Our bomb squads need a remotely driven robot that carries suspect packages away while the operator stays behind cover.
It is a bomb disposal robot: a small vehicle with an arm, a claw and a camera.

1. We will buy 25 a year. The maker is a small sheet-metal and welding shop with a lathe and a mill. It can't pay for moulds, dies or casting patterns, and its press brake folds at most 1,000 mm.
2. Aim for 18,000 euros each in parts and labour.
3. It must pass a doorway 750 mm wide, and be at most 1,300 mm long with its cable plugged in, arm not counted. With a package it may weigh 130 kg, the limit of our van's ramp.
4. It must drive at 3 km/h, climb the 15 degree ramp with a package, turn on the spot on dry tarmac and clear rubble 65 mm high.
5. The payload is 10 kg. It must lift this from the ground, hold it 600 mm ahead of the front wheels, and lower it into a bin with a rim 650 mm high.
6. It must grip anything from a 40 mm pipe to a 175 mm box, turn it a quarter turn, and keep hold if power fails.
7. The operator must see the claw at work and look all round.
8. It must run for two hours at 24 V, to suit our chargers. Any battery that can give off gas must be vented to EN 62485-2.
9. Our console has a nine-core cable, 17 mm thick, with a 12-pin M23 plug. Where the cable can't go, radio must do. Loss of either link must stop the robot.
10. It works in rain and mud, at up to 40 °C.
11. The arm must take an extra tool of 2 kg, with 24 V at 3 A on board.

The designer's answer:

**What the loads come to**

I allow 105 kg for the robot, so 115 kg with a package. The ramp then asks 115 × 9.81 × (sin 15° + 0.05 for rolling) = 348 N. Full reach puts 98 N about 1.65 m from the shoulder: 162 Nm, and the arm's own weight adds roughly 150 Nm (estimate).

**Getting it to turn**

1. *Six wheels, the middle pair 5 mm lower.* Four wheels 673 mm apart would scrub with 0.8 × 1,128 N × 0.337 m = 304 Nm. The drives give 110 Nm rated and 201 Nm peak, so four wheels lose. Tracks of that length need about 152 Nm, again above the rating. With the middle pair low, the end wheels carry about a fifth of the weight when the claw is empty, so turning takes some 60 Nm (estimate). With 10 kg at full reach it takes about 150 Nm, so the operator draws the arm in first.
2. *Tyres of 320 mm on an axle pitch of 336.55 mm.* They almost touch, which keeps the vehicle short. The hull's rear is undercut, so in reverse the tyres meet a kerb first.
3. *One 300 W worm gearmotor a side, with a brake.* At the wheels it gives 33 Nm and 60 rpm: 2 × 33 / 0.16 = 412 N, and 3.6 km/h. Six wheel motors would need four more gearboxes and controllers, which the cost aim rules out. Three 08B chains a side join the wheels instead.
4. *Each stub axle runs in two self-aligning bearings,* one in the hull wall and one in an inner rail, so folded sheet needn't line up exactly. If one pair of wheels carries everything, 564 N × 59 mm = 33 Nm, or 42 MPa in the 20 mm axle of C45, and about 45 where its keyway ends.
5. *Chains are tightened by sliding parts.* The end axles' carriers move 9 mm and the motor 6 mm in slots, reached through doors behind the wheels.

**A hull from the press brake**

6. *Folded and welded 5052 aluminium, 4 mm thick in floor and walls, 3 mm in the flat deck.* The thicker sheet weighs 10.8 kg/m², against 15.7 for 2 mm steel. A casting would need patterns. The tub is 921 mm long, which the brake can fold.
7. *A deck screwed on over a foam gasket, with a raised hood at the rear.* The hood carries the shoulder and encloses the switches. Washers in the gasket take the screws' force and set its squeeze from 2.5 to 1.6 mm.

**An arm that holds without power**

8. *Two links of 735 and 690 mm, moved by self-locking screw actuators.* A shoulder gearmotor would have to give and hold over 300 Nm at the shaft. The 3.5 kN actuator pushes under a welded arch on a lever of 199 mm with the arm low: 696 Nm. With the arm at 85 degrees the lever is 68 mm, which gives 238 Nm where about 146 is needed.
9. *The same kind of actuator works the elbow.* Its shortest lever is 50 mm: 174 Nm, against about 133 needed (estimate).
10. *S355 square tube, sawn and welded.* The lower arm has two 25 × 2 tubes. The forearm is one 30 × 2 boom on the right, which leaves the middle for camera and actuator. Its root carries about 114 Nm, or 61 MPa. The offset twists the torque tube across the elbow with about 42 MPa.
11. *The wrist has an 800 N actuator on an effective lever of about 42 mm at both ends of its travel:* 33 Nm, against about 27 needed.

**A claw for pipes and boxes**

12. *A lead screw pulls a bronze crosshead, which turns both jaws.* Its 1.5 kN gives at least 15 Nm a jaw, so 15.2 / 0.064 = 240 N at the pads. The crosshead's stem slides in the spindle and takes uneven jaw loads, so the screw only pulls. Two rubber pads a jaw form a vee for pipes.
13. *A worm gearmotor rolls the claw* 180 degrees each way.

**Sight, power and stopping**

14. *One camera on a pan and tilt head above the elbow,* from where it sees both claw and road. A second one would add cost and cable.
15. *Two sealed 12 V, 40 Ah lead-acid batteries.* Lithium would be lighter but dearer. Here the weight also helps: 10 kg at full reach pulls with 10 × 0.84 = 8.4 kg·m about the front axle, and the arm's forward weight with about 3.5. Batteries, gearmotors, tyres and rims hold back with 13.3 before the hull counts.
16. *A main contactor cuts all drives.* Its coil is fed through key, stop button, the console's loop and a watchdog. On cable the loop runs through the tether, so a cut opens it. On radio, a relay holds only while the console is heard.
17. *One control board works the seven small motors;* bought controllers work the wheels. The arm's cable hangs in a loop behind the shoulder, then follows the right tube.

**How it is made**

- Hull, bearing rails, trays, brackets and jaws: laser-cut, and folded where needed. Bends have an inside radius of one thickness.
- Arm: sawn tube and laser-cut lugs, welded. Paired pivot holes are reamed in line afterwards.
- Carriers, hubs, axles, spindles and pins: turned. Bearing seat and pilot share one chucking.
- Wrist housing: milled from plate.
- Side rails: bent aluminium tube, with struts and feet welded on.
- Gears: turned, with their teeth hobbed by a gear cutter.
- Gaskets, jaw pads and camera window: cut to shape.
- Bought: tyres, rims, chains, sprockets, bearings, actuators, gearmotors, batteries, controllers and connectors.

**Assembly and service**

1. Weld and paint the hull, then fit outer carriers, axles and sprockets.
2. Lower in the bearing rails, bolt on the motors, and close the chains through their doors.
3. Fit batteries and electronics tray, then the deck with its shoulder actuator.
4. Add side rails, wheels and the wired rear panel.
5. Fit lower arm, forearm, wrist and camera head, tie on the loom, then close the camera's box.
6. Connect the batteries last, with the master breaker off.

The electronics tray comes out through the rear window once the panel is off; its front screws are reached through the deck hatch. The batteries lift out through the deck hatch.

**Check against the brief**

- Shop: met; no moulds, dies or patterns, and the longest fold is under 1,000 mm.
- Cost: not costed; parts and hours must be priced before release. Folded sheet, sawn tube, two wheel motors, lead-acid batteries and bought actuators serve it.
- Width: met, 646 mm of 750 over the side rails. Length: met, about 1,135 mm of 1,300 with the cable's plug.
- Mass: to be summed piece by piece before release, then weighed. I allow 115 kg with a package, but the pieces may add up to 117 kg for the robot alone (estimate), so 127 with a package, and 117 + 10 + 2 = 129 with the 2 kg tool as well, only just under the limit. That is why the side rails, with all that is welded to them, are aluminium: in steel they would weigh 2.8 × (1 − 2.7 / 7.85) = 1.8 kg more, and package and tool together would bring the robot to 131.
- Speed: met, 3.6 km/h against 3. Ramp: met, 412 N against 348. If the mass comes to 129 kg it asks 391, still within the rated 412. Turning: to be tested.
- Rubble: to be tested. The lowest rod end stands 74 mm up with the robot rocked forward, but the tyres flatten under load and use up part of the 9 mm in hand. If they take more, all axles must sit lower in the hull.
- Payload and reach: met, 10 kg at 680 mm ahead of the tyres, where 600 is asked. It reaches the ground with the shoulder at 10 degrees and the forearm about 30 down. Over the bin, with the shoulder at 60 degrees and the forearm level, the grip stands 857 mm high and 150 mm ahead of the tyres, so even a 175 mm box hung wholly below it clears the 650 mm rim by 32.
- Grip: met for pipes, from 32 mm; 10 kg needs a friction of 98 / (2 × 240) = 0.2, and dry rubber has more. Boxes over about 135 mm fit only between the tip pads, which open to 200 mm and hold them close to one edge, so a 175 mm box of 10 kg is to be tested, and may need longer jaw plates. Roll: met while the load's centre lies within 9 Nm / 98 N = 92 mm of the claw's axis. Hold without power: met in the claw, whose Tr8 × 1.5 screw slips only below a friction of 0.064; greased bronze has about 0.1. The arm's Tr16 × 4 slips below 0.088, so its maker must confirm that it holds when shaken.
- View: met ahead, and all round if the lens sees over 10 degrees wide, since the pan turns 175 each way. The tilt is limited near the robot: with the elbow as drawn, it still reaches at least 39 degrees down and 25 up from the forearm.
- Two hours: to be tested. Lead-acid batteries give only about 80% of their rated charge in that time, which allows a mean of 40 × 0.8 / 2 = 16 A. Both drives at their rating take 32, so the mean of a usual run must be worked out first. Vents: met, 10 cm² each way against 5.4.
- Cable: met in plug and cores, by a 12-pin M23 socket with nine pins wired. Radio: built in, its range to be tested. The buyer must still give the console's pin order and radio protocol. Stop on a lost link: built in, to be tested.
- Rain and mud: to be tested. Heat: to be tested; in air of 40 °C the hottest sink reaches 40 + 3.8 W × 11 K/W = 82 °C, and the closed hull will be warmer inside; how much, in full sun, must be worked out.
- Extra tool: met, with a bracket and a 3 A outlet; 2 kg at 0.8 m adds only 16 Nm at the shoulder.

Trade-offs I accept: on hard ground the robot rests 0.85 degrees toward one end, and can rock over to the other. Neighbouring chains pass with only 3.1 mm at a joining link. The side rails overhang their last strut by 350 mm, so a hard knock will bend them, and sooner than steel ones, since welding softens aluminium. That one stays open: each rail needs a third strut near its front end. The elbow folds fully only with the shoulder raised. The wheels have no encoders, so the operator steers by eye.

design.py (build123d, millimetres) builds the pieces and their assembly, and ends with product, the parts list, where each made piece names the folder of its shop programs. Part 1 of 5:

FILE: design.py
"""Six-wheeled bomb disposal robot: x to the right, y forward from the rear panel, z up."""

import math
from functools import cache

from build123d import *


UP, DOWN, REAR, AHEAD, RIGHT, LEFT = (0, 0, 1), (0, 0, -1), (0, -1, 0), (0, 1, 0), (1, 0, 0), (-1, 0, 0)

# ---------------------------------------------------------------- fits and threads
PITCH = {3: 0.5, 4: 0.7, 5: 0.8, 6: 1, 8: 1.25, 10: 1.5, 12: 1.75, 14: 1.5, 16: 2}
CLEAR = {3: 3.4, 4: 4.5, 5: 5.5, 6: 6.6, 8: 9}
CLINCH = {4: (5.4, 7.9, 2), 5: (6.4, 8.7, 2), 6: (8.7, 11, 4)}  # shank, body, height
CLIP = {8: (6, 12, 0.7), 12: (9, 18.5, 1.1), 16: (12, 23, 1.3)}  # DIN 6799 by shaft: groove, outside, thickness
BEARINGS = {2204: (20, 28.6, 47, 18), 6004: (20, 27, 42, 12), 6002: (15, 20.4, 32, 9)}  # bore, inner ring, outside, width
RUNNING, SLIP, PUSH_FIT, TIGHT = 0.06, 0.03, 0.01, 0.01  # off or on the shaft
SEAT_UNDER = 0.02  # seats in aluminium are N7, for bearings of clearance C3
MESH_SETTING = 1  # the tilt motor's travel in its slots
RELIEF, AXLE_RELIEF, ELBOW_RELIEF, PUSH_RELIEF = 3, 13, 9.4, 6.2  # behind threads: width, diameters
FLAT_PAST, CLOSE_M4, CLOSE_M5 = 4, 4.2, 5.2  # a flat's run past its set screw; close holes
END_PLAY, PIN_END, LEAD_IN, TAP_DEPTH, COUNTERSINK_M5 = 0.4, 4.2, 0.4, 10, 11.4

# ---------------------------------------------------------------- wheels
TYRE_R, TYRE_W, TRACK = 160, 92, 536
CROWN_R, STUD_H, STUDS, STUD_ROW = 75, 5, 32, 10  # tread: its rows stand STUD_ROW degrees apart on the crown
BEAD_R, BEAD_GRIP, RIM_R, RIM_W, RIM_T = 76.2, 1.6, 88, 36, 2  # 6 inch split rim
WHEEL_PCD, HUB_D, HUB_FLANGE, HUB_X, HUB_L = 72, 40, (90, 12), 235, 47
RIM_PCD = 114  # the rim's own bolts, which hold the air pressure when the wheel is off
CHAIN_PITCH, CHAIN_PIN, JOINING_LINK = 12.7, (4.45, 17), 3.9  # ISO 606 08B: the rivets, and the most that a joining link stands out beyond them
AXLE_PITCH = 26.5 * CHAIN_PITCH
MIDDLE_DROP = 5  # the middle tyres take most of the weight, so the others scrub lightly in a turn; all are drawn round, as without load
CHAIN_SLOPE = math.degrees(math.asin(MIDDLE_DROP / AXLE_PITCH))
AXLE_Y = [165 + k * AXLE_PITCH * math.cos(math.radians(CHAIN_SLOPE)) for k in range(3)]
AXLE_Z = [TYRE_R + MIDDLE_DROP, TYRE_R, TYRE_R + MIDDLE_DROP]
AXLE_TRAVEL, MOTOR_TRAVEL = (-9, 0, 9), -6  # along y, in slots: this takes up 2% of each chain
AXLE_D, COLLAR_D, AXLE_THREAD, AXLE_TAP = 20, 25, 24, 17
HUB_SHOULDER = (34, 5)
KEY_W, KEY_SUNK, KEYWAY_TOP = 6, 3.5, 12.8  # DIN 6885
SPROCKET_KEY, AXLE_KEY, WHEEL_KEY = 22, 70, 36
MOTOR_TEETH, DRIVE_TEETH, AXLE_TEETH, SPROCKET_L = 12, 24, 15, 24
TOOTH_W, TOOTH_AT, SPROCKET_HUB, HUB_NOSE = 7.2, 7.5, 34, (28.4, 1)  # the teeth stand at a hub's inner end
STACK_X = [128 + k * SPROCKET_L for k in range(4)]  # three chains between the bearings: 7 apart at their rivets, 3.1 at a joining link
CARRIER_D, CARRIER_FLANGE, SEAL_BOSS, SEAL = 56, (92, 8), 12, (COLLAR_D, 40, 7)  # the flange covers the slots over all the travel
CARRIER_BOLTS = [(z, y) for z in (-36, 36) for y in (-11, 11)]
MOTOR_SPAN = 137.6  # a chain of 40 links
MOTOR_Y = AXLE_Y[1] - MOTOR_SPAN
MOTOR_AXIS, MOTOR_L, MOTOR_TAP = (35, -47), 262, 13
MOTOR_BOLTS = [(z, y) for z in (-45, 45) for y in (-35, 35)]  # clear of the chains, behind the rear chain door

# ---------------------------------------------------------------- hull
WALL, SHEET = 4, 3
GASKET, SQUEEZED, LIMITER_D = 2.5, 1.6, 11.6  # closed-cell foam; a washer, tight in each of its holes, takes the screw's force
HULL_X, LEDGE_X, LEDGE_Z, STEP_Z = 208, 227, 274, 340
LEDGE_Y = 64  # the ledge ends 10 short of the rear tyre at the end of its travel
REAR_Y, DECK_Z = 5, 300
FRONT_Y, FLOOR_Z, LIP = 930, 85, 36
UNDERCUT = [(REAR_Y, 150), (60, 108), (60, FLOOR_Z)]  # in reverse, the tyres meet a kerb before the hull does
TUB_TOP = DECK_Z - SHEET - SQUEEZED
HOOD_X, HOOD_Y, HOOD_Z = 178, 437, 440
WINDOW_X, WINDOW_Z, OPENING_Y = 152, (184, 408), 427
WELL_X, WELL_Y, WELL_Z, WELL_SLOT = 38, 112, 362, (120, 330)
WELL_GLAND, HOOD_GLAND, GLAND_HOLE = (395, 400), (-145, 135), 12.3
DECK_SCREWS = [(s * 184, y) for s in (-1, 1) for y in (140, 330, 520, 710, 900)]
HATCH_Y, HATCH_OPENING, HATCH_LAP, HATCH_END = 680, (290, 428), 22, 225  # over batteries, fuses and contactor
HATCH_SCREWS = [(s * (HATCH_OPENING[0] + HATCH_LAP) / 2, HATCH_Y + y) for s in (-1, 1) for y in (-204, -68, 68, 204)] + [(0, HATCH_Y - HATCH_END)]
NOSE_SCREW = (0, HATCH_Y + HATCH_END)  # through hatch and deck into the front lip
AIR_IN, AIR_OUT, BREATHER_D = [(-60, 235), (60, 235)], [(-110, 408), (110, 408)], 40  # a draught over the batteries: 10 cm2 each way, EN 62485-2 asks 5.4
BREAKER_AT, BREAKER = (55, 340), (48, 36, 42)  # the master switch, in the hood's front
FOOT_SEAL, FOOT_SEAL_ROOM = (12, 3), (20, 2.4)  # O-ring; its room, from the well's wall, squeezes it 12 to 28% as the well's width strays by 0.5
FOOT_SPACER_D, FOOT_FLOAT, FOOT_LEAD_IN = 24, 0.5, 1.5  # each spacer stands off the well's wall on its O-ring, and the foot wedges the two apart as it goes in
CHAIN_DOOR, CHAIN_DOOR_T, CHAIN_DOOR_LAP, CHAIN_DOOR_SCREW = (160, 106), 2, 14, (87.5, 38)  # behind the wheels
EYE_BOLTS = [(152, 330)]
BEAM_X, BEAM_Y, BEAM_Z, BEAM_FOOT, BEAM_GUARD = 111, (84, 893), 226, 34, 81  # inner bearing rails
OUTER_PILOT, INNER_PILOT = HULL_X - STACK_X[3], STACK_X[0] - BEAM_X  # how far the carriers reach through wall and rail
BEAM_WINDOWS, BEAM_WINDOW_H = [(225, 295), (565, 660), (680, 775)], 76
BEAM_SCREWS = [(135, y) for y in (130, 310, 430, 600, 873)]
PANEL_Z, PANEL_Y = 156, REAR_Y - SQUEEZED - SHEET
PANEL_SCREW_X, PANEL_TAB = 162, (133, 146, 9)
PANEL_SCREWS = [(s * PANEL_SCREW_X, 421) for s in (-1, 0, 1)] + [(s * x, z) for x, z in ((PANEL_SCREW_X, 178), (60, 167)) for s in (-1, 1)]
PANEL_SCREWS += [(s * PANEL_SCREW_X, 283) for s in (-1, 1)]  # behind the tether and the arm's loom
STOP_AT, TETHER_AT, KEY_AT, ARM_SOCKET_AT = (-133, 368), (-77, 356), (-30, 352), (75, 354)
TOGGLES_AT, OUTLETS_AT = [(0, 352), (25, 352)], [(128, 354), (128, 304)]
TETHER_SCREWS = [(TETHER_AT[0] + x, TETHER_AT[1] + z) for x in (-13, 13) for z in (-13, 13)]
ARM_SOCKET_EAR, OUTLET_EAR, ARM_PLUG_OUT = 25, 19, (28, 30)
OUTLET_NECK, OUTLET_CAP = (26, 10), (30, 16)
SWITCH_DEPTH, SOCKET_DEPTH, OUTLET_DEPTH = 28, 18, 22
OUTLET_FACES = {  # the plug's shell, its keys, poles, their circle and their diameter: neither plug enters the other socket
    "Charger socket": (21, 3, 3, 11, 1.6),
    "Outlet": (15, 1, 2, 5.5, 2.4),
}
SOCKET_SCREWS = TETHER_SCREWS + [(x, z + s * ear) for (x, z), ear in zip([ARM_SOCKET_AT, *OUTLETS_AT], (ARM_SOCKET_EAR, OUTLET_EAR, OUTLET_EAR)) for s in (-1, 1)]
BLANKING_SCREWS = [(29, 207), (39, 207)]  # they close the two threads of a spare mount
BOOT_ROOT, BOOT_WAY, BOOT_L = 30, Vector(-0.38, -0.45, 0.81).normalized(), 122  # the tether's strain relief droops
COUPLING, BOOT_CLAMP = (36, 12, 24), 70  # the ring's diameter and its two ends; the clamp's place along the strain relief

# ---------------------------------------------------------------- side rails and antenna
RAIL_D, RAIL_WALL, RAIL_BEND = 18, 2, 72
RAIL_X, RAIL_Z, RAIL_START, RAIL_Y = 314, STEP_Z - RAIL_D / 2, HOOD_X + 8, (-22, 925)  # the rear panel comes off between the rails' ends
STRUT_D, STRUT_END, STRUT_Y, FOOT_SCREW_Z = 15, RAIL_X - 5.5, (428, 575), (240, 272)
FOOT_W, FOOT_T = 40, 5
TAB_SCREWS = [((HOOD_X + LEDGE_X) / 2, y) for y in (23, 41)]
ANTENNA_AT, SPRING_H, ANTENNA_D, ANTENNA_L = (-192, 60), 100, 13, 455
INSULATOR, ANTENNA_BUSH, ANTENNA_STUD, ANTENNA_THREAD = 4, (16, 17.5), 12, 16

# ---------------------------------------------------------------- batteries and electrics
BATTERY, BATTERY_Y, TIE_ROD_Y, BAR, TRAY_T = (197, 165, 170), (615.4, 780.6), (520, 876), 20, 2
BATTERY_STOP = (120, 25, 20)
BATTERY_Z, POST_AT, TIE_ROD_L = FLOOR_Z + WALL + TRAY_T, (75, -55), 215
TRAY_X, TRAY_Y, TRAY_RIM, TRAY_TIES, MOUNT_H = 148, (84, 514), 24, (150, 255), 20  # the tray slides out through the rear window
TRAY_Z = BEAM_Z + MOUNT_H + TRAY_T
MOUNTS = [(s * 132, y) for s in (-1, 1) for y in (97, 480)]
BOARD, BOARD_Y, STANDOFF_H = (270, 160, 2), 190, 10
BOARD_HOLES = [(x, y) for x in (-129, 0, 129) for y in (-75, 75)]
SUPPLY_PLUG, PLUG_PEGS = (121, -28), [(6, -5.2), (6, 10.9)]  # Mega-Fit
SINKS_AT, SINK, SINK_WEB, SINK_CHANNEL = [(84, 13), (24, 13)], (35, 13, 38.1), 1.5, 16  # 11 K/W: a chopper loses at most 3.8 W at 7 A, so its junctions stay under 100 C in air of 40 C
SINK_PINS, SINK_PIN_HOLE, SINK_SCREW_Z, SINK_SPACER = [(-12.7, 0), (12.7, 0)], 2.5, 18.3, (6, 3.2, 2)  # the spacer lifts the nut clear of the diode's body
TO220, TO220_TAB, TO220_HOLE = (10.2, 4.6, 15.9), (2.7, 6.7), 3.3  # TO-220F, insulated all round: body, tab, and its hole from the top
LEG_PITCH, LEG_Y, LEG_HOLE = 2.54, SINK_WEB / 2 + 3.05, 1.2
TRANSISTOR_LEGS = [(k * LEG_PITCH, -LEG_Y) for k in (-1, 0, 1)]
DIODE_LEGS = TRANSISTOR_LEGS[::2]
UNITS = {  # size, and places on the tray; each has two screws in its foot
    "Drive controller": ((64, 84, 30), [(-108, 345), (108, 345)]),
    "Fuse block": ((160, 44, 22), [(35, 478)]),
    "Receiver": ((50, 26, 22), [(0, 310)]),
    "Contactor": ((48, 40, 28), [(-92, 478)]),
}
UNIT_EAR, TAB_PITCH, TAB_Z, CABLE_LUG, MOTOR_PLUG = 6, 12, 14, 1.6, (82, 66, -59)  # tabs take insulated 6.3 receptacles
STUDS_AT = {  # M6
    "Battery": [(s * POST_AT[0], POST_AT[1], BATTERY[2] + 4) for s in (1, -1)],  # plus, minus
    "Fuse block": [(x, y, UNITS["Fuse block"][0][2] + 5) for x, y in ((8, 11), (68, 11), (-68, 11), (-68, -11))],  # live, ground, live, switched
    "Contactor": [(-8, y, UNITS["Contactor"][0][2] + 4) for y in (11, -11)],
    "Breaker": [(x, 0, BREAKER[2] + 4) for x in (12, -12)],
}
LUG_WAYS = {"Battery": [(-90, 90), (90, 90)], "Fuse block": [(-90, 90, 180, 180)], "Contactor": [(0, 0)], "Breaker": [(-90, -90)]}  # by copy and stud
FUSE_TABS = {"Left": (-69, 2), "board": (-37, 3), "charger": (30, 2), "Right": (67, 2)}  # on the rear face: middle, count
MOTOR_AMPS = {"SHOULDER": 6, "ELBOW": 6, "WRIST": 1.5, "GRIP": 1.5, "ROLL": 0.8, "PAN": 0.3, "TILT": 0.3}
MOTOR_LIMITS = {"SHOULDER": 7, "ELBOW": 7, "WRIST": 2, "GRIP": 1.5, "ROLL": 1.25, "PAN": 0.5, "TILT": 0.5}  # amps at which each driver holds its motor
BOARD_PLUGS = {  # nets from pin 1 on
    "J1": ["+24V_DRIVE", "GND", "+24V_LIVE", "+24V_DRIVE"],
    "J2": ["SHOULDER_A", "SHOULDER_B", "POT_SUPPLY", "SHOULDER_POT", "GND"],
    "J3": ["LAMP", "TILT_A", "PAN_A", "ROLL_A", "GRIP_A", "WRIST_A", "ELBOW_A", "GND", "TILT_B", "PAN_B", "ROLL_B", "GRIP_B", "WRIST_B", "ELBOW_B"],
    "J4": ["+12V", "GND", "VIDEO_P", "VIDEO_N", "SOUND"],
    "J5": ["KEY_IN", "KEY_OUT", "+24V", "STOP", "LAMP_SWITCH", "GND", "+12V", "RADIO_SUPPLY"],
    "J6": ["DATA_A", "DATA_B", "GND", "STOP", "CABLE_LOOP", "VIDEO_P", "VIDEO_N", "SOUND", "GND"],
    "J7": ["RADIO_SUPPLY", "GND", "RADIO_RX", "RADIO_TX", "VIDEO_P", "VIDEO_N", "SOUND", "RADIO_RUN"],
    "J8": ["LEFT_SPEED", "LEFT_WAY", "ENABLE", "GND"],
    "J9": ["RIGHT_SPEED", "RIGHT_WAY", "ENABLE", "GND"],
    "J10": ["CONTACTOR", "GND"],
    "J12": [net for motor in ("ELBOW", "WRIST", "ROLL", "PAN") for net in ("POT_SUPPLY", f"{motor}_POT", "GND")] + ["TILT_POT"],
    "J13": ["ACCESSORY", "GND"],
}

# ---------------------------------------------------------------- lower arm: y along it from the shoulder, z off its back
SHOULDER, ARM_ANGLE, ARM_L, ARM_X = (30, 455), 41, 735, 107
TUBE, TUBE_WALL, TUBE_R, VENT = 25, 2, 3, 3
PIVOT_D, BUSH_D, BUSH_L, BUSH_FLANGE = 16, 18, 11, 1
EYE_L = 25  # from a pivot to the tube's end
BLOCK, BLOCK_R, BLOCK_X, BLOCK_BOLT = (57, 50, 30), 2, 149.3, 14
BLOCK_LAND, BLOCK_RELIEF = 8, 18  # the shaft bears only at a block's inner end, so the block may stand 0.6 degrees askew
CROSS_Y = (36, 412)
ARCH = [(CROSS_Y[0], TUBE / 2), (155, 240), (250, 240), (CROSS_Y[1], TUBE / 2)]
CLEVIS_D, LUG_T, LUG_R, ROD_EYE_W = 12, 5, 14, 24
CROWN_PIN, ELBOW_FOOT, ELBOW_DRIVE_X = (208, 210), (425, -45), 28
LUG_EAR = (21, 6)  # the elbow lugs reach up both flanks of the cross tube
SHOULDER_FOOT = (240, 385)  # in the well
SHOULDER_SHUT, SHOULDER_STROKE, ELBOW_SHUT, ELBOW_STROKE = 310, 200, 245, 150  # between the eyes
JACK_MOTOR_Y, JACK_MOTOR_Z = 44, 152
BRACKET_AT, BRACKET_ANGLE, BRACKET_W, BRACKET_H, BRACKET_LEGS = (650, 940), -12, (33, 55), 128, (96, 186)
BRACKET_HOLES = [(-18, -25), (-18, -75)]  # in both legs
BRACKET_EYE, NIPPLE_D = (13, -26), 5
HAND_NUT = (42, 26)
ELBOW_THREAD, HAND_NUT_SET_Z = 24, 15

# ---------------------------------------------------------------- forearm: y along it from the elbow
FORE_ANGLE, FORE_L, BOOM_X = -11, 690, 78
BOOM, BOOM_Y = 30, (45, 510)
EXTENSION_Y, EXTENSION_Z = 400, (BOOM - TUBE) / 2 - TUBE_WALL  # the extension lies against the boom's roof
PLUG_WELDS, PLUG_WELD_D = (420, 465), 10
LEVER_PIN, WRIST_FOOT = (89, -36), (75, -36)
PLATFORM_T, PLATFORM_TIE = 4, 0
PLATFORM_SCREWS = [(s * BOOM_X, y) for s in (-1, 1) for y in (17, 33)]

# ---------------------------------------------------------------- wrist and claw: from the roll axis at the housing's top
WRIST_PIN, WRIST_LEVER = (-62, 89), (-104, 47)
HOUSING_X, HOUSING_Y, HOUSING_H, HOUSING_R = (-72, 40), 39, 44, 8.5
TONGUE_W, TONGUE_Y, CHEEK_T, CHEEK_BOLTS = 27.6, -74, 5, (-10, -34)
COVER_SCREWS = [(-22, -33), (-64, 31), (32, -31), (32, 31)]
DOWEL, DOWEL_SLIP, CHEEK_DOWELS = (4, 36), 4.02, [(-53, -6), (-53, -38)]
DOWEL_FLOAT = 0.4  # the lower dowel locates a cheek; the upper one only clocks it, in a slot along the line between them
COVER_DOWEL, COVER_DOWEL_SUNK, COVER_DOWELS = (4, 10), 6.5, [(-66, -20), (34, 21)]  # with the motor's pilot, they hold the gears' centres within 0.05
COVER_T, ROLL_SEAL, WEEP_D = 4, (35, 42, 4), 3
MODULE, WHEEL_TEETH, PINION_TEETH, BACKLASH = 1, 64, 32, 0.08
GEAR_SPAN = MODULE * (WHEEL_TEETH + PINION_TEETH) / 2
WHEEL_ROOM, PINION_ROOM, ROLL_LIP, KEEPER_Y = (70, 16), (38, 23), 36, 25
ROLL_FACE, ROLL_HUB, ROLL_HUB_D, ROLL_SET_Z, ROLL_FLAT = (-11, -3), 14, ROLL_SEAL[0], 8.5, 9.4
PINION_W, PINION_HUB, PINION_GAP, PINION_SET_Z = 9, (20, 9), 2.5, 13.5
WORM_W, WORM_Y, WORM_H, WORM_CAN, WORM_CAN_Z = 38, (-25, 35), 38, (36, 57), -21  # roll and tilt gearmotors, from the output's face: gear case, and the motor at its end
WORM_POT, WORM_SOCKET = (24, 58), (0, 19, -49)  # the potentiometer's cap behind the output
FACE_SCREWS, FACE_TAP, HEAD_ROOM = [(x, y) for x in (-9, 9) for y in (-20, 28)], 8, (10, 3)  # all outside the pinion
MOTOR_PILOT, SHAFT_D, SHAFT_FLAT = 18, 8, 3.5
SPINDLE_BORE, SPINDLE_THREAD, HEAD_Z, HEAD_X, HEAD_PCD, HEAD_PILOT = 12.5, 15, -52, 38.3, 36, 18
PIN_D, SMALL_BUSH = 8, (11, 14, 2.8)  # seat, flange, its thickness
JAW_PIVOT, JAW_X, JAW_T, JAW_RANGE = (42, -82), 28, 4, (-17.6, 59)  # the tips meet, or stand 200 apart
TAIL_L, TAIL_ANGLE = 26, 21  # the tails point inward, into the crosshead's groove
JAW_TAIL = (JAW_PIVOT[0] - TAIL_L * math.cos(math.radians(TAIL_ANGLE)), JAW_PIVOT[1] + TAIL_L * math.sin(math.radians(TAIL_ANGLE)))
CROSSHEAD_Z, PALM_Z = JAW_TAIL[1], -108  # wide open, the crosshead is still 2 behind the head's fixed lower edges
CROSSHEAD_D, CROSSHEAD_HUB, CROSSHEAD_H, CROSSHEAD_GAP = 54, 20, 16, PIN_D + 0.1
STEM_D, STEM_TOP, STEM_GUIDE, STEM_BORE = 14, 62, 53, 8.5  # the crosshead's stem: its top from the groove, and the depth of the spindle's bore that guides it
LEAD_SCREW, LEAD_NUT, LEAD_SCREW_END = (8, 1.5), 20, -60  # Tr8 x 1.5, ISO 2904; the stem's top is its nut
GUIDE_SCREWS, GUIDE_THREAD, GUIDE_SHANK, GUIDE_HEAD = [(-18, 0), (18, 0)], (5, 9.5), (6, 40), (10, 4.5)  # ISO 7379: they keep the crosshead from turning, and stop it wide open
GRIP_Z, PAD_D, PAD_L, PAD_R, PAD_ANGLE, STICK_D = -146, 16, 55, 37.8, 30, 25  # two pads a jaw form a vee, which closes on pipes from 32 across
PAD_RUNGS = [(PAD_R * math.cos(math.radians(PAD_ANGLE)), GRIP_Z + s * PAD_R * math.sin(math.radians(PAD_ANGLE))) for s in (1, -1)]
GRIP_MOTOR, GRIP_SEAM, GRIP_SOCKET, GRIP_NOSE = (42, 92), 40, (14, 100), 12  # thrust bearings and planetary gears below the seam, the motor above; the stroke lies in the spindle
GRIP_FLATS = (38, 8)  # it is screwed in with 25 Nm, against the 1.1 of its lead screw
PITCH_BODY, PUSH_ROD_L, PUSH_ROD_D, PUSH_THREAD, ROD_EYE, ROD_EYE_NECK = 235, 290, 12, 14, (27, 16, 40), 31

# ---------------------------------------------------------------- camera head
PAN_AT, PAN_ANGLE, TILT_Z, TILT_ANGLE, TILT_DROP = (-32, 62), -4, 56, -17, 22
PAN_HOUSING, PAN_FLANGE, PAN_FLANGE_T, PAN_PCD, PAN_MOTOR_PCD, PAN_MOTOR = (52, 40), 72, 5, 42, 63, (58, 150)
POST, POST_Z = 25, 3
SPIGOT, SPIGOT_FLAT, PAN_SET_Z, POST_SET_Z, PAN_ACCESS = (12, 16), 5, -32, 11, 9
TILT_GEAR_W, TILT_GEAR_SCREWS, GEAR_SLOT = 6, (13, 23), (0.6, 25.5)  # the slot: gap beside the gear, half length
CHEEK_X, CHEEK_SCREW = (-15.5, 21.5), (23, 32)
BOX_W, BOX_H, BOX_Y, BOX_T, VISOR = 140, 120, (-148, 98), 1.5, 32
BOX_RIM, BOX_PLAY = 23, 0.5  # the base's rim, and its room all round for two coats and the folds' tolerance
BOX_TONGUE, BOX_SLIT = 22, (1.5, 6)  # each nut sits on a tongue of the rim, which its screw draws out against the cover; the slits' width and foot
BOX_SCREWS = [(-96, 14), (80, 14)]
SIDE_SCREWS = [(-81, 49), (-2, 49)]  # on the right; they close the threads of a spare mount behind the lamp
SHELF_X, SHELF_Z, CAMERA_SCREW, CAMERA_BACK = 5.5, 53, (-16, -32), 25
WINDOW, WINDOW_MID, WINDOW_T = (96, 56), 78, 2
BOX_GLANDS = [(-10, -108), (10, -128)]
LAMP_AT = (22, 96)

# ---------------------------------------------------------------- sockets of bought units: plug, mouth and way out
MOUTHS = {  # width, height, depth, contacts
    **{f"Powerpole {n}": (7.9 * n + 0.2, 8.1, 8, n) for n in (2, 4)}, **{f"JST XH {n}": (2.5 * n + 2.5, 5.9, 5, n) for n in (2, 4, 5, 8)},
    **{f"M8 {n}": (8, 8, 7, n) for n in (3, 5)}, "Superseal 5": (32.2, 13.2, 12, 5), "SMA": (6.4, 6.4, 4, 1),
}
SOCKETS = {
    "Drive controller": {"feed": ("Powerpole 2", (0, 30, 30), UP), "motor": ("Powerpole 4", (0, -30, 30), UP), "signals": ("JST XH 4", (0, -42, 22), REAR)},
    "Receiver": {"signals": ("JST XH 8", (10, 0, 22), UP), "aerial": ("SMA", (-16, 0, 22), UP)},
    "Contactor": {"coil": ("JST XH 2", (16, -17, 12), REAR)},
    "Left gearmotor": {"motor": ("Powerpole 4", (MOTOR_PLUG[0], -MOTOR_PLUG[1], MOTOR_PLUG[2]), RIGHT)},
    "Right gearmotor": {"motor": ("Powerpole 4", MOTOR_PLUG, RIGHT)},
    "Shoulder actuator": {"motor": ("Superseal 5", (0, 54, 18), DOWN)},
    "Elbow actuator": {"motor": ("Superseal 5", (0, 72, 42), AHEAD)},
    "Wrist actuator": {"motor": ("M8 5", (0, 21, PITCH_BODY - 20), DOWN)},
    "Grip actuator": {"motor": ("M8 3", (0, 0, GRIP_SOCKET[1]), UP)},
    "Roll motor": {"motor": ("M8 5", WORM_SOCKET, AHEAD)},
    "Pan motor": {"motor": ("M8 5", (0, -PAN_MOTOR[0] / 2, -35), REAR)},
    "Camera": {"signals": ("JST XH 5", (0, -CAMERA_BACK, 25), REAR)},
}


# ================================================================ sketches and features that many pieces share
def polar(diameter, count, start=0):
    turns = [math.radians(start + 360 * k / count) for k in range(count)]
    return [(diameter / 2 * math.cos(a), diameter / 2 * math.sin(a)) for a in turns]


def around(centre, points):
    return [(centre[0] + u, centre[1] + v) for u, v in points]


def heading(a, b):
    return math.degrees(math.atan2(b[1] - a[1], b[0] - a[0]))


def both_sides(half):
    """A whole outline from its right half."""
    return [*half, *[(-p[0], *p[1:]) for p in reversed(half)]]


def side(x):
    return Plane.YZ.offset(x)


def across(y):
    """The upright plane at y; it faces the rear."""
    return Plane.XZ.offset(-y)


def level(z):
    return Plane.XY.offset(z)


def outline(corners, plane=Plane.XY):
    """A polygon; a third number rounds that corner."""
    if sum(a[0] * b[1] - a[1] * b[0] for a, b in zip(corners, [*corners[1:], corners[0]])) < 0:
        corners = corners[::-1]
    with BuildSketch(plane) as sketch:
        Polygon(*[c[:2] for c in corners], align=None)
        for c in corners:
            if len(c) > 2 and c[2]:
                fillet(sketch.vertices().sort_by_distance((*c[:2], 0))[0], c[2])
    return sketch.sketch


def oblong(u0, u1, v0, v1, plane=Plane.XY, r=0):
    return outline([(u0, v0, r), (u1, v0, r), (u1, v1, r), (u0, v1, r)], plane)


def discs(centres, diameter, plane=Plane.XY):
    with BuildSketch(plane) as sketch:
        with Locations(*centres):
            Circle(diameter / 2)
    return sketch.sketch


def lobed(circles, plane=Plane.XY):
    """What a band encloses that runs anticlockwise round circles (u, v, r); it runs outside one of negative r."""
    spans = []
    for a, b in zip(circles, [*circles[1:], circles[0]]):
        out = math.radians(heading(a, b)) - math.acos((a[2] - b[2]) / math.dist(a[:2], b[:2]))
        spans.append([Vector(c[0] + c[2] * math.cos(out), c[1] + c[2] * math.sin(out)) for c in (a, b)])
    with BuildSketch(plane) as sketch:
        with BuildLine():
            for (start, end), (onward, _) in zip(spans, [*spans[1:], spans[0]]):
                Line(start, end)
                if (onward - end).length > 1e-6:
                    TangentArc(end, onward, tangent=end - start)
        make_face()
    return sketch.sketch


def folded(path, thickness, plane):
    """The section of a sheet that lies to the left of path, bent at an inside radius of one thickness."""
    points = [Vector(*p) for p in path]
    ways = [(b - a).normalized() for a, b in zip(points, points[1:])]
    near, far = [], []
    for p, a, b in zip(points, [ways[0], *ways], [*ways, ways[-1]]):
        q = p + Vector(-(a + b).Y, (a + b).X) * (thickness / (1 + a.dot(b)))
        turn = round(a.cross(b).Z)
        near.append((p.X, p.Y, thickness * {0: 0, 1: 2, -1: 1}[turn]))
        far.append((q.X, q.Y, thickness * {0: 0, 1: 1, -1: 2}[turn]))
    return outline(near + far[::-1], plane)


def stepped(start, outside, bore=(), edge=0.5):
    """The half section of a turned piece from z = start: steps of (diameter, z at its end), outer corners chamfered."""
    def stairs(steps):
        begins = [start, *[z for _, z in steps]]
        return [Vector(d / 2, z) for (d, end), begin in zip(steps, begins) for z in (begin, end)]

    points, corners = stairs(outside) + stairs(bore or [(0, outside[-1][1])])[::-1], []
    for before, p, after in zip([points[-1], *points], points, [*points[1:], points[0]]):
        a, b = p - before, after - p
        if edge and p.X and a.cross(b).Z > 0 and min(a.length, b.length) > 2.2 * edge:
            corners += [p - a.normalized() * edge, p + b.normalized() * edge]
        else:
            corners.append(p)
    return outline([(p.X, p.Y) for p in corners], Plane.XZ)


def cut_through(sketch):
    extrude(sketch, 1500, both=True, mode=Mode.SUBTRACT)


def holes(centres, diameter, plane=Plane.XY, reach=1500):
    """Plain holes, as far as reach to both sides of the plane."""
    extrude(discs(centres, diameter, plane), reach, both=True, mode=Mode.SUBTRACT)


def slots(centre, bolts, width, travel):
    """Slots across the hull that run from the bolts (z, y) round a centre (y, z) along y."""
    with BuildSketch(Plane.YZ) as sketch:
        with Locations(*[(centre[0] + y + travel / 2, centre[1] + z) for z, y in bolts]):
            if travel:
                SlotCenterToCenter(abs(travel), width)
            else:
                Circle(width / 2)
    cut_through(sketch.sketch)


def reamed_hole(centre, diameter, length, plane=Plane.YZ):
    """A hole through a piece that lies evenly about the plane, with a lead-in at both mouths."""
    r, h, middle = diameter / 2, length / 2, plane.location * Pos(*centre)
    section = [(0, -h), (r + LEAD_IN, -h), (r, LEAD_IN - h), (r, h - LEAD_IN), (r + LEAD_IN, h), (0, h)]
    revolve(outline(section, Plane(middle * Plane.XZ.location)), Axis(middle.position, plane.z_dir), mode=Mode.SUBTRACT)


def blind_holes(centres, steps, plane):
    """Holes into the plane, in steps of (diameter, depth), that end in a drill's point."""
    corners, top = [(0, 0)], 0
    for d, depth in steps:
        corners, top = corners + [(d / 2, -top), (d / 2, -depth)], depth
    for centre in centres:
        mouth = plane.location * Pos(*centre)
        section = outline([*corners, (0, -top - 0.3 * steps[-1][0])], Plane(mouth * Plane.XZ.location))
        revolve(section, Axis(mouth.position, plane.z_dir), mode=Mode.SUBTRACT)


def core_drill(thread):
    return round(thread - PITCH[thread] + 0.01, 1)


def tapped_holes(centres, thread, depth, plane):
    blind_holes(centres, [(thread, depth), (core_drill(thread), depth + 3 * PITCH[thread])], plane)


def groove(diameter, z0, z1):
    revolve(oblong(diameter / 2, diameter / 2 + 4, z0, z1, Plane.XZ), Axis.Z, mode=Mode.SUBTRACT)


def clip_grooves(diameter, grip):
    root, _, thickness = CLIP[diameter]
    return [(root, s * (grip / 2 + END_PLAY), s * (grip / 2 + END_PLAY + thickness + 0.05)) for s in (-1, 1)]


def keyway():
    cut_through(oblong(0, KEYWAY_TOP, -KEY_W / 2, KEY_W / 2))


def key_outline(middle, length):
    """A key seen from above, on the floor of its seat in a shaft along z."""
    with BuildSketch(side(AXLE_D / 2 - KEY_SUNK)) as sketch:
        with Locations((0, middle)):
            SlotOverall(length, KEY_W, rotation=90)
    return sketch.sketch


def gear_outline(teeth, plane):
    """Involute teeth of 20 degrees, the first on +x."""
    pitch = MODULE * teeth / 2
    base, root, tip = pitch * math.cos(math.radians(20)), pitch - 1.25 * MODULE, pitch + MODULE

    def unwound(r):
        angle = math.acos(min(base / r, 1))
        return math.tan(angle) - angle

    def flank(k, hand, r):
        angle = 2 * math.pi * k / teeth + hand * ((math.pi * MODULE / 2 - BACKLASH) / (2 * pitch) + unwound(pitch) - unwound(r))
        return (r * math.cos(angle), r * math.sin(angle))

    edges = []
    for k in range(teeth):
        edges += [Edge.make_three_point_arc(*[flank(k, -1, r) for r in (root, pitch, tip)]), Edge.make_line(flank(k, -1, tip), flank(k, 1, tip)),
                  Edge.make_three_point_arc(*[flank(k, 1, r) for r in (tip, pitch, root)]), Edge.make_line(flank(k, 1, root), flank(k + 1, -1, root))]
    with BuildSketch(plane) as sketch:
        add(Face(Wire(edges)))
    return sketch.sketch


def square_tube(size, length, mitres=(0, 0), vent=True):
    """A square tube along y from 0; a mitre leans its end toward +y as z rises."""
    h, (lean0, lean1) = size / 2, [size * math.tan(math.radians(m)) for m in mitres]
    with BuildPart() as tube:
        extrude(oblong(-h, h, -h, h, across(length + size), TUBE_R), length + 2 * size)
        cut_through(oblong(TUBE_WALL - h, h - TUBE_WALL, TUBE_WALL - h, h - TUBE_WALL, Plane.XZ, TUBE_R - TUBE_WALL))
        extrude(outline([(-lean0, -size), (length - lean1, -size), (length + lean1, size), (lean0, size)], Plane.YZ), size, both=True, mode=Mode.INTERSECT)
        if vent:
            holes([(0, length / 2)], VENT, level(-h), h)  # lets the air out in welding
    return tube.part


def ring(outside, bore, length, edge=0.0):
    with BuildPart() as piece:
        revolve(stepped(0, [(outside, length)], [(bore, length)], edge), Axis.Z)
    return piece.part


def grooved_pin(diameter, grip):
    """A pin for two DIN 6799 clips, about its middle."""
    with BuildPart() as pin:
        revolve(stepped(-grip / 2 - PIN_END, [(diameter - RUNNING, grip / 2 + PIN_END)]), Axis.Z)
        for sizes in clip_grooves(diameter, grip):
            groove(*sizes)
    return pin.part


# ================================================================ hull
AXLES = list(zip(AXLE_Y, AXLE_Z))
FOOT_SCREWS = [(y, z) for y in STRUT_Y for z in FOOT_SCREW_Z]
CHAIN_DOORS = [(y + AXLE_PITCH / 2, AXLE_Z[1]) for y in AXLE_Y[:2]]
DOOR_SCREWS = both_sides([(CHAIN_DOOR_SCREW[0], s * CHAIN_DOOR_SCREW[1]) for s in (-1, 1)])
BLOCK_SCREWS = [(s * BLOCK_X, SHOULDER[0] + y) for s in (-1, 1) for y in (-BLOCK_BOLT, BLOCK_BOLT)]
UNIT_SCREWS = [(x, y + s * (size[1] / 2 + UNIT_EAR)) for size, spots in UNITS.values() for x, y in spots for s in (-1, 1)]


def pitch_radius(teeth):
    return CHAIN_PITCH / 2 / math.sin(math.pi / teeth)


def door_outline(y, z, lap):
    w, h = CHAIN_DOOR[0] / 2 + lap, CHAIN_DOOR[1] / 2 + lap
    return oblong(y - w, y + w, z - h, z + h, side(HULL_X), 12)


def carrier_slots():
    for axle, travel in zip(AXLES, AXLE_TRAVEL):
        slots(axle, [(0, 0)], CARRIER_D + 0.3, travel)
        slots(axle, CARRIER_BOLTS, CLEAR[6], travel)


def rear_wall_section():
    return folded([(REAR_Y, TUB_TOP), *UNDERCUT], WALL, Plane.YZ)


def make_tub():
    with BuildPart() as tub:
        path = [(LIP - HULL_X, TUB_TOP), (-HULL_X, TUB_TOP), (-HULL_X, FLOOR_Z)]
        extrude(folded(both_sides(path), WALL, across(FRONT_Y)), FRONT_Y - REAR_Y - WALL)
        cut_through(outline([*around((WALL / 2, 0), UNDERCUT), (REAR_Y, 0)], Plane.YZ))
        cut_through(rear_wall_section())
        carrier_slots()
        for centre in CHAIN_DOORS:
            cut_through(door_outline(*centre, 0))
            holes(around(centre, DOOR_SCREWS), CLINCH[4][0], Plane.YZ)
        holes(FOOT_SCREWS, CLINCH[5][0], Plane.YZ)
        holes(DECK_SCREWS, CLINCH[5][0], level(TUB_TOP), WALL)
        holes(both_sides(BEAM_SCREWS), CLEAR[6], level(FLOOR_Z), WALL)
        holes([(0, y) for y in TIE_ROD_Y], CLINCH[6][0], level(FLOOR_Z), WALL)
    return tub.part


def make_chain_door():
    """Opens the way to the chains' joining links, and to the screws of gearmotors and carriers, which set their tension."""
    with BuildPart() as door:
        extrude(door_outline(0, 0, CHAIN_DOOR_LAP), CHAIN_DOOR_T)
        holes(DOOR_SCREWS, CLEAR[4], Plane.YZ)
    return door.part


def make_rear_wall():
    with BuildPart() as wall:
        half = [(HULL_X, FLOOR_Z, 8), (HULL_X, LEDGE_Z, 2), (LEDGE_X, LEDGE_Z, 3), (LEDGE_X, TUB_TOP), (WINDOW_X, TUB_TOP), (WINDOW_X, WINDOW_Z[0], 12)]
        extrude(rear_wall_section(), LEDGE_X, both=True)
        extrude(outline(both_sides(half), Plane.XZ), AXLE_Y[0], both=True, mode=Mode.INTERSECT)
        holes([p for p in PANEL_SCREWS if p[1] < DECK_Z], CLINCH[5][0], Plane.XZ)
    return wall.part


def make_front_wall():
    with BuildPart() as wall:
        extrude(oblong(-HULL_X, HULL_X, FLOOR_Z, TUB_TOP, across(FRONT_Y + WALL), 2 * WALL), WALL)
        holes(AIR_IN, BREATHER_D + 0.4, Plane.XZ)
    return wall.part


def make_front_lip():
    with BuildPart() as lip:
        extrude(oblong(LIP - HULL_X, HULL_X - LIP, FRONT_Y - LIP, FRONT_Y, level(TUB_TOP - WALL)), WALL)
        holes([NOSE_SCREW], CLINCH[5][0])
    return lip.part


def hatch_outline(lap, z):
    w, l = HATCH_OPENING[0] / 2 + lap, HATCH_OPENING[1] / 2 + lap
    return oblong(-w, w, HATCH_Y - l, HATCH_Y + l, level(z), 10)


def make_deck():
    with BuildPart() as deck:
        half = [(WINDOW_X, OPENING_Y, 12), (WINDOW_X, REAR_Y), (LEDGE_X, REAR_Y), (LEDGE_X, LEDGE_Y, 4), (HULL_X, LEDGE_Y + 12, 8), (HULL_X, FRONT_Y + WALL, 4)]
        extrude(outline(both_sides(half), level(DECK_Z - SHEET)), SHEET)
        cut_through(hatch_outline(0, DECK_Z))
        holes([*DECK_SCREWS, NOSE_SCREW], CLEAR[5])
        holes(HATCH_SCREWS, CLINCH[5][0])
    return deck.part


def make_deck_gasket():
    with BuildPart() as gasket:
        half = [(HULL_X - LIP, FRONT_Y - LIP, 5), (HULL_X - LIP, REAR_Y + 10, 3), (WINDOW_X, REAR_Y + 10), (WINDOW_X, REAR_Y + 0.5),
                (HULL_X - 6, REAR_Y + 0.5), (HULL_X - 6, FRONT_Y, 5)]
        extrude(outline(both_sides(half), level(TUB_TOP + SQUEEZED / 2)), GASKET / 2, both=True)
        holes([*DECK_SCREWS, NOSE_SCREW], LIMITER_D)
    return gasket.part


def make_hatch():
    with BuildPart() as hatch:
        extrude(hatch_outline(HATCH_LAP, DECK_Z + SQUEEZED), SHEET)
        holes([*HATCH_SCREWS, NOSE_SCREW], CLEAR[5])
    return hatch.part


def make_hatch_gasket():
    with BuildPart() as gasket:
        extrude(hatch_outline(HATCH_LAP, DECK_Z + SQUEEZED / 2), GASKET / 2, both=True)
        cut_through(hatch_outline(0, DECK_Z))
        holes([*HATCH_SCREWS, NOSE_SCREW], LIMITER_D)
    return gasket.part


def make_hood():
    with BuildPart() as hood:
        extrude(folded(both_sides([(HOOD_X, DECK_Z), (HOOD_X, HOOD_Z)]), WALL, across(HOOD_Y)), HOOD_Y - REAR_Y)
        cut_through(oblong(3 - WELL_X, WELL_X - 3, *WELL_SLOT, r=10))
        holes(BLOCK_SCREWS + EYE_BOLTS, CLINCH[6][0])
        holes([HOOD_GLAND], GLAND_HOLE)
    return hood.part


def hood_section(y, bottom=DECK_Z):
    """What fills the hood, at y."""
    return outline(both_sides([(HOOD_X - WALL, bottom), (HOOD_X - WALL, HOOD_Z - WALL, WALL + 0.5)]), across(y))


def make_hood_frame():
    with BuildPart() as frame:
        extrude(hood_section(REAR_Y + WALL), WALL)
        cut_through(oblong(-WINDOW_X, WINDOW_X, *WINDOW_Z, Plane.XZ, 12))
        holes([p for p in PANEL_SCREWS if p[1] > DECK_Z], CLINCH[5][0], Plane.XZ)
    return frame.part


def make_hood_front():
    with BuildPart() as front:
        extrude(hood_section(HOOD_Y), WALL)
        cut_through(oblong(-15, 15, WELL_Z + WALL, WELL_Z + WALL + 8, Plane.XZ, 3))  # drains the well
        holes(AIR_OUT, BREATHER_D + 0.4, Plane.XZ)
        holes([BREAKER_AT], GLAND_HOLE, Plane.XZ)
    return front.part


def make_bulkhead():
    with BuildPart() as bulkhead:
        extrude(hood_section(WELL_Y, WELL_Z - 6), WALL)
        holes(AIR_OUT, BREATHER_D, Plane.XZ)  # no gas gathers behind it
    return bulkhead.part


def make_well():
    with BuildPart() as well:
        path = [(-WELL_X - WALL, HOOD_Z - WALL), (-WELL_X - WALL, WELL_Z)]
        extrude(folded(both_sides(path), WALL, across(HOOD_Y - WALL)), HOOD_Y - WALL - WELL_Y)
        holes([SHOULDER_FOOT], CLEVIS_D, Plane.YZ)
        holes([WELL_GLAND], GLAND_HOLE, side(WELL_X), WALL)
    return well.part


def make_foot_spacer():
    """Presses an O-ring into the corner between the pin and the well's wall; the two rings are the springs that centre the actuator's foot."""
    r, end = FOOT_SPACER_D / 2, WELL_X - ROD_EYE_W / 2
    with BuildPart() as spacer:
        revolve(stepped(FOOT_FLOAT, [(FOOT_SPACER_D, end)], [FOOT_SEAL_ROOM, (CLEVIS_D + 0.2, end)], LEAD_IN), Axis.Z)
        revolve(outline([(r, end), (r - FOOT_LEAD_IN, end), (r, end - FOOT_LEAD_IN)], Plane.XZ), Axis.Z, mode=Mode.SUBTRACT)
    return spacer.part


def make_rear_panel():
    with BuildPart() as panel:
        extrude(oblong(-HOOD_X, HOOD_X, PANEL_Z, HOOD_Z, across(PANEL_Y + SHEET), 2), SHEET)
        extrude(oblong(*PANEL_TAB[:2], HOOD_Z - 5, HOOD_Z + PANEL_TAB[2], across(PANEL_Y + SHEET), 2), SHEET)
        for centres, diameter in ((PANEL_SCREWS, CLEAR[5]), (SOCKET_SCREWS + BLANKING_SCREWS, 3), ([TETHER_AT, ARM_SOCKET_AT], 26.4), (OUTLETS_AT, 20.4),
                                  ([STOP_AT, KEY_AT], 16.3), (TOGGLES_AT, 6.3)):
            holes(centres, diameter, Plane.XZ)
    return panel.part


def make_panel_gasket():
    with BuildPart() as gasket:
        extrude(oblong(1 - HOOD_X, HOOD_X - 1, PANEL_Z + 1, HOOD_Z - 1, across(REAR_Y - SQUEEZED / 2), 7), GASKET / 2, both=True)
        cut_through(oblong(-WINDOW_X, WINDOW_X, *WINDOW_Z, Plane.XZ, 12))
        holes(PANEL_SCREWS, LIMITER_D, Plane.XZ)
    return gasket.part


def make_side_rail():
    with BuildPart() as rail:
        with BuildLine() as path:
            FilletPolyline((RAIL_START, RAIL_Y[0]), (RAIL_X, RAIL_Y[0]), (RAIL_X, RAIL_Y[1]), radius=RAIL_BEND)
        with BuildSketch(side(RAIL_START)):
            with Locations((RAIL_Y[0], 0)):
                Circle(RAIL_D / 2)
                Circle(RAIL_D / 2 - RAIL_WALL, mode=Mode.SUBTRACT)
        sweep(path=path.wire())
    return rail.part


def make_rail_strut():
    with BuildPart() as strut:
        extrude(discs([(0, 0)], STRUT_D, side(HULL_X + FOOT_T)), STRUT_END - HULL_X - FOOT_T)
        holes([(0, 0)], STRUT_D - 2 * RAIL_WALL, Plane.YZ)
        holes([(RAIL_X, 0)], RAIL_D, Plane.XZ)  # coped to the rail
    return strut.part


def make_rail_foot():
    with BuildPart() as foot:
        low = FOOT_SCREW_Z[0] - 10
        extrude(outline(both_sides([(FOOT_W / 2, low, 4), (FOOT_W / 2, RAIL_Z + 12, 12)]), side(HULL_X)), FOOT_T)
        with Locations(side(HULL_X + FOOT_T)), Locations(*[(0, z) for z in FOOT_SCREW_Z]):
            CounterSinkHole(CLEAR[5] / 2, COUNTERSINK_M5 / 2, FOOT_T, 90)
    return foot.part


def make_rail_step():
    with BuildPart() as step:
        extrude(folded([(LEDGE_Y - 5, DECK_Z), (LEDGE_Y - 5, STEP_Z), (REAR_Y, STEP_Z), (REAR_Y, DECK_Z)], WALL, Plane.YZ), (LEDGE_X - HOOD_X) / 2, both=True)
        holes([(0, y) for _, y in TAB_SCREWS], CLINCH[5][0])
    return step.part


def make_rail_tab():
    with BuildPart() as tab:
        extrude(oblong(RAIL_START, LEDGE_X, RAIL_Y[0] - 5, LEDGE_Y - 13, r=3), WALL / 2, both=True)
        holes(TAB_SCREWS, CLEAR[5])
    return tab.part


def make_antenna_plate():
    with BuildPart() as plate:
        extrude(lobed([(*BLOCK_SCREWS[0], 11), (*BLOCK_SCREWS[1], 11), (*ANTENNA_AT, 20), (-182, 16, 11)]), WALL)
        holes(BLOCK_SCREWS[:2], CLEAR[6])
        holes([ANTENNA_AT], ANTENNA_BUSH[0] + 0.3)  # bare round all three holes: mount and screws earth the lead's screen to the hull
    return plate.part


def make_antenna_rod():
    with BuildPart() as rod:
        revolve(stepped(0, [(ANTENNA_D, ANTENNA_L)]), Axis.Z)
        tapped_holes([(0, 0)], 8, ANTENNA_THREAD, Plane.YX)
        tapped_holes([(0, 0)], 6, ANTENNA_THREAD, level(ANTENNA_L))
    return rod.part

# ================================================================ wheel drive
@cache
def make_right_bearing_rail():
    """A channel that carries the inner bearings and the gearmotor; its upper flange guards the chains."""
    foot = FLOOR_Z + WALL
    with BuildPart() as rail:
        path = [(BEAM_X + BEAM_GUARD, BEAM_Z), (BEAM_X, BEAM_Z), (BEAM_X, foot), (BEAM_X + BEAM_FOOT, foot)]
        extrude(folded(path, WALL, across(BEAM_Y[1])), BEAM_Y[1] - BEAM_Y[0])
        carrier_slots()
        slots((MOTOR_Y, AXLE_Z[1]), [(0, 0)], 58, MOTOR_TRAVEL)  # the motor's sprocket passes
        slots((MOTOR_Y, AXLE_Z[1]), MOTOR_BOLTS, CLEAR[6], MOTOR_TRAVEL)
        for span in BEAM_WINDOWS:
            cut_through(oblong(*span, TYRE_R - BEAM_WINDOW_H / 2, TYRE_R + BEAM_WINDOW_H / 2, Plane.YZ, 20))
        holes(BEAM_SCREWS, CLINCH[6][0], level(foot), WALL)
        holes(MOUNTS[2:], CLINCH[5][0], level(BEAM_Z), WALL)
    return rail.part


def make_left_bearing_rail():
    with BuildPart() as rail:
        add(make_right_bearing_rail())
        mirror(about=Plane.YZ, mode=Mode.REPLACE)
    return rail.part


def bearing_carrier(pilot, boss=0):
    """Pilot and flange round the seat of a 2204; a boss beyond the flange takes a seal."""
    *_, seat, width = BEARINGS[2204]
    face = pilot + CARRIER_FLANGE[1]
    outside = [(CARRIER_D, pilot), (CARRIER_FLANGE[0], face)] + [(CARRIER_D, face + boss)] * (boss > 0)
    with BuildPart() as carrier:
        revolve(stepped(0, outside, [(seat - SEAT_UNDER, width), (SEAL[1], face + boss)]), Axis.Z)
        holes(CARRIER_BOLTS, 6)
    return carrier.part


def make_carrier():
    return bearing_carrier(OUTER_PILOT, SEAL_BOSS)


def make_inner_carrier():
    return bearing_carrier(INNER_PILOT)


AXLE_START, COLLAR_X, AXLE_NECK = STACK_X[0] - BEARINGS[2204][3] + 0.5, STACK_X[3] + BEARINGS[2204][3], HUB_X + HUB_L - 1
KEY_SEATS = [((STACK_X[0] + STACK_X[3]) / 2, AXLE_KEY), (HUB_X + HUB_L / 2, WHEEL_KEY)]  # middle, length


def make_axle():
    """Slides through its self-aligning bearings by hand; the end screw clamps their inner rings and the sprockets against its collar."""
    with BuildPart() as axle:
        outside = [(AXLE_D - PUSH_FIT, COLLAR_X), (COLLAR_D, HUB_X - HUB_SHOULDER[1]), (HUB_SHOULDER[0], HUB_X), (AXLE_D - SLIP, AXLE_NECK), (16, AXLE_NECK + AXLE_THREAD)]
        revolve(stepped(AXLE_START, outside, edge=0.8), Axis.Z)
        groove(AXLE_RELIEF, AXLE_NECK, AXLE_NECK + RELIEF)
        tapped_holes([(0, 0)], 8, AXLE_TAP, Plane.YX.offset(-AXLE_START))
        for seat in KEY_SEATS:
            extrude(key_outline(*seat), KEY_W, mode=Mode.SUBTRACT)
    return axle.part


def keyed_hub(length, bore, edge=0.0):
    """Its noses touch only a bearing's inner ring."""
    nose, step = HUB_NOSE
    with BuildPart() as hub:
        revolve(stepped(0, [(nose, step), (SPROCKET_HUB, length - step), (nose, length)], [(bore, length)], edge), Axis.Z)
        keyway()
    return hub.part


def make_axle_spacer():
    return keyed_hub(SPROCKET_L, AXLE_D + 0.25, LEAD_IN)


def make_sprocket_hub():
    """The middle axle's three plate wheels are welded to it, so its key carries only the middle wheel's share."""
    return keyed_hub(3 * SPROCKET_L, AXLE_D, LEAD_IN)


HUB_FACE = TRACK / 2 - RIM_T


def make_hub():
    end = HUB_X + HUB_L
    with BuildPart() as hub:
        revolve(stepped(HUB_X, [(HUB_D, HUB_FACE - HUB_FLANGE[1]), (HUB_FLANGE[0], HUB_FACE), (HUB_D, end)], [(AXLE_D, end)], 0.8), Axis.Z)
        keyway()
        holes(polar(WHEEL_PCD, 4, 45), 8)
    return hub.part


# ================================================================ trays
def make_battery_tray():
    with BuildPart() as tray:
        x, z = BATTERY[0] / 2 + 2 * TRAY_T, BATTERY_Z - TRAY_T
        extrude(folded(both_sides([(-x, z + 22), (-x, z)]), TRAY_T, across(TIE_ROD_Y[1] + 12)), TIE_ROD_Y[1] - TIE_ROD_Y[0] + 24)
        holes([(0, y) for y in TIE_ROD_Y], CLEAR[6])
        holes([(0, y) for y in BATTERY_Y], 90)
    return tray.part


def make_battery_stop():
    w, l, h = BATTERY_STOP
    with BuildPart() as stop:
        extrude(oblong(-w / 2, w / 2, -l / 2, l / 2), h)
        holes([(0, 0)], CLEAR[6])
    return stop.part


def make_battery_bar():
    span = TIE_ROD_Y[1] - TIE_ROD_Y[0]
    with BuildPart() as bar:
        add(square_tube(BAR, span + BAR, vent=False))
        holes([(0, BAR / 2), (0, span + BAR / 2)], CLEAR[6])
    return bar.part


def make_electronics_tray():
    with BuildPart() as tray:
        path = [(-TRAY_X, TRAY_Z + TRAY_RIM), (-TRAY_X, TRAY_Z - TRAY_T)]
        extrude(folded(both_sides(path), TRAY_T, across(TRAY_Y[1])), TRAY_Y[1] - TRAY_Y[0])
        holes(MOUNTS, CLEAR[5])
        holes(UNIT_SCREWS, CLINCH[4][0])
        holes(around((0, BOARD_Y), BOARD_HOLES), 4.2)
        for x, y in both_sides([(BEAM_X + MOTOR_PLUG[2], MOTOR_Y - MOTOR_PLUG[1])]):
            cut_through(oblong(x - 16, x + 16, y - 25 + MOTOR_TRAVEL, y + 25, r=6))  # for the motors' plugs
        for y in TRAY_TIES:
            cut_through(oblong(y - 4, y + 4, TRAY_Z + TRAY_RIM - 10, TRAY_Z + TRAY_RIM - 6, Plane.YZ, 1))
    return tray.part


def make_control_board():
    with BuildPart() as board:
        extrude(oblong(-BOARD[0] / 2, BOARD[0] / 2, -BOARD[1] / 2, BOARD[1] / 2), BOARD[2])
        holes(BOARD_HOLES, 3.2)
        holes(around(SUPPLY_PLUG, PLUG_PEGS), 3)
        for centre in SINKS_AT:
            holes(around(centre, SINK_PINS), SINK_PIN_HOLE)
            holes(around(centre, TRANSISTOR_LEGS + [(x, -y) for x, y in DIODE_LEGS]), LEG_HOLE)
    return board.part


# ================================================================ lower arm
CROSS_L = 2 * ARM_X - TUBE
ARCH_ANGLES = [heading(a, b) for a, b in zip(ARCH, ARCH[1:])]
ARCH_LENGTHS = [math.dist(a, b) for a, b in zip(ARCH, ARCH[1:])]
ARCH_MITRES = [(ARCH_ANGLES[0] - 90, ARCH_ANGLES[0] / 2), (-ARCH_ANGLES[0] / 2, -ARCH_ANGLES[2] / 2), (ARCH_ANGLES[2] / 2, 90 + ARCH_ANGLES[2])]
ARM_OUT = ARM_X + TUBE / 2 + BUSH_FLANGE + END_PLAY
GRIPS = {  # diameter, and the width between the clips
    "Shoulder shaft": (PIVOT_D, 2 * BLOCK_X + BLOCK[0]),
    "Elbow shaft": (PIVOT_D, 2 * (ARM_OUT - END_PLAY)),
    "Foot pin": (CLEVIS_D, 2 * (WELL_X + WALL)),
    "Clevis pin": (CLEVIS_D, TUBE + 2 * LUG_T),
    "Wrist pin": (PIVOT_D, TONGUE_W + 2 * CHEEK_T),
    "Link pin": (PIN_D, BOOM + 2 * WALL),
    "Jaw pin": (PIN_D, 2 * HEAD_X),
    "Tilt pin": (PIN_D, CHEEK_X[1] - CHEEK_X[0] + 2 * WALL),
}
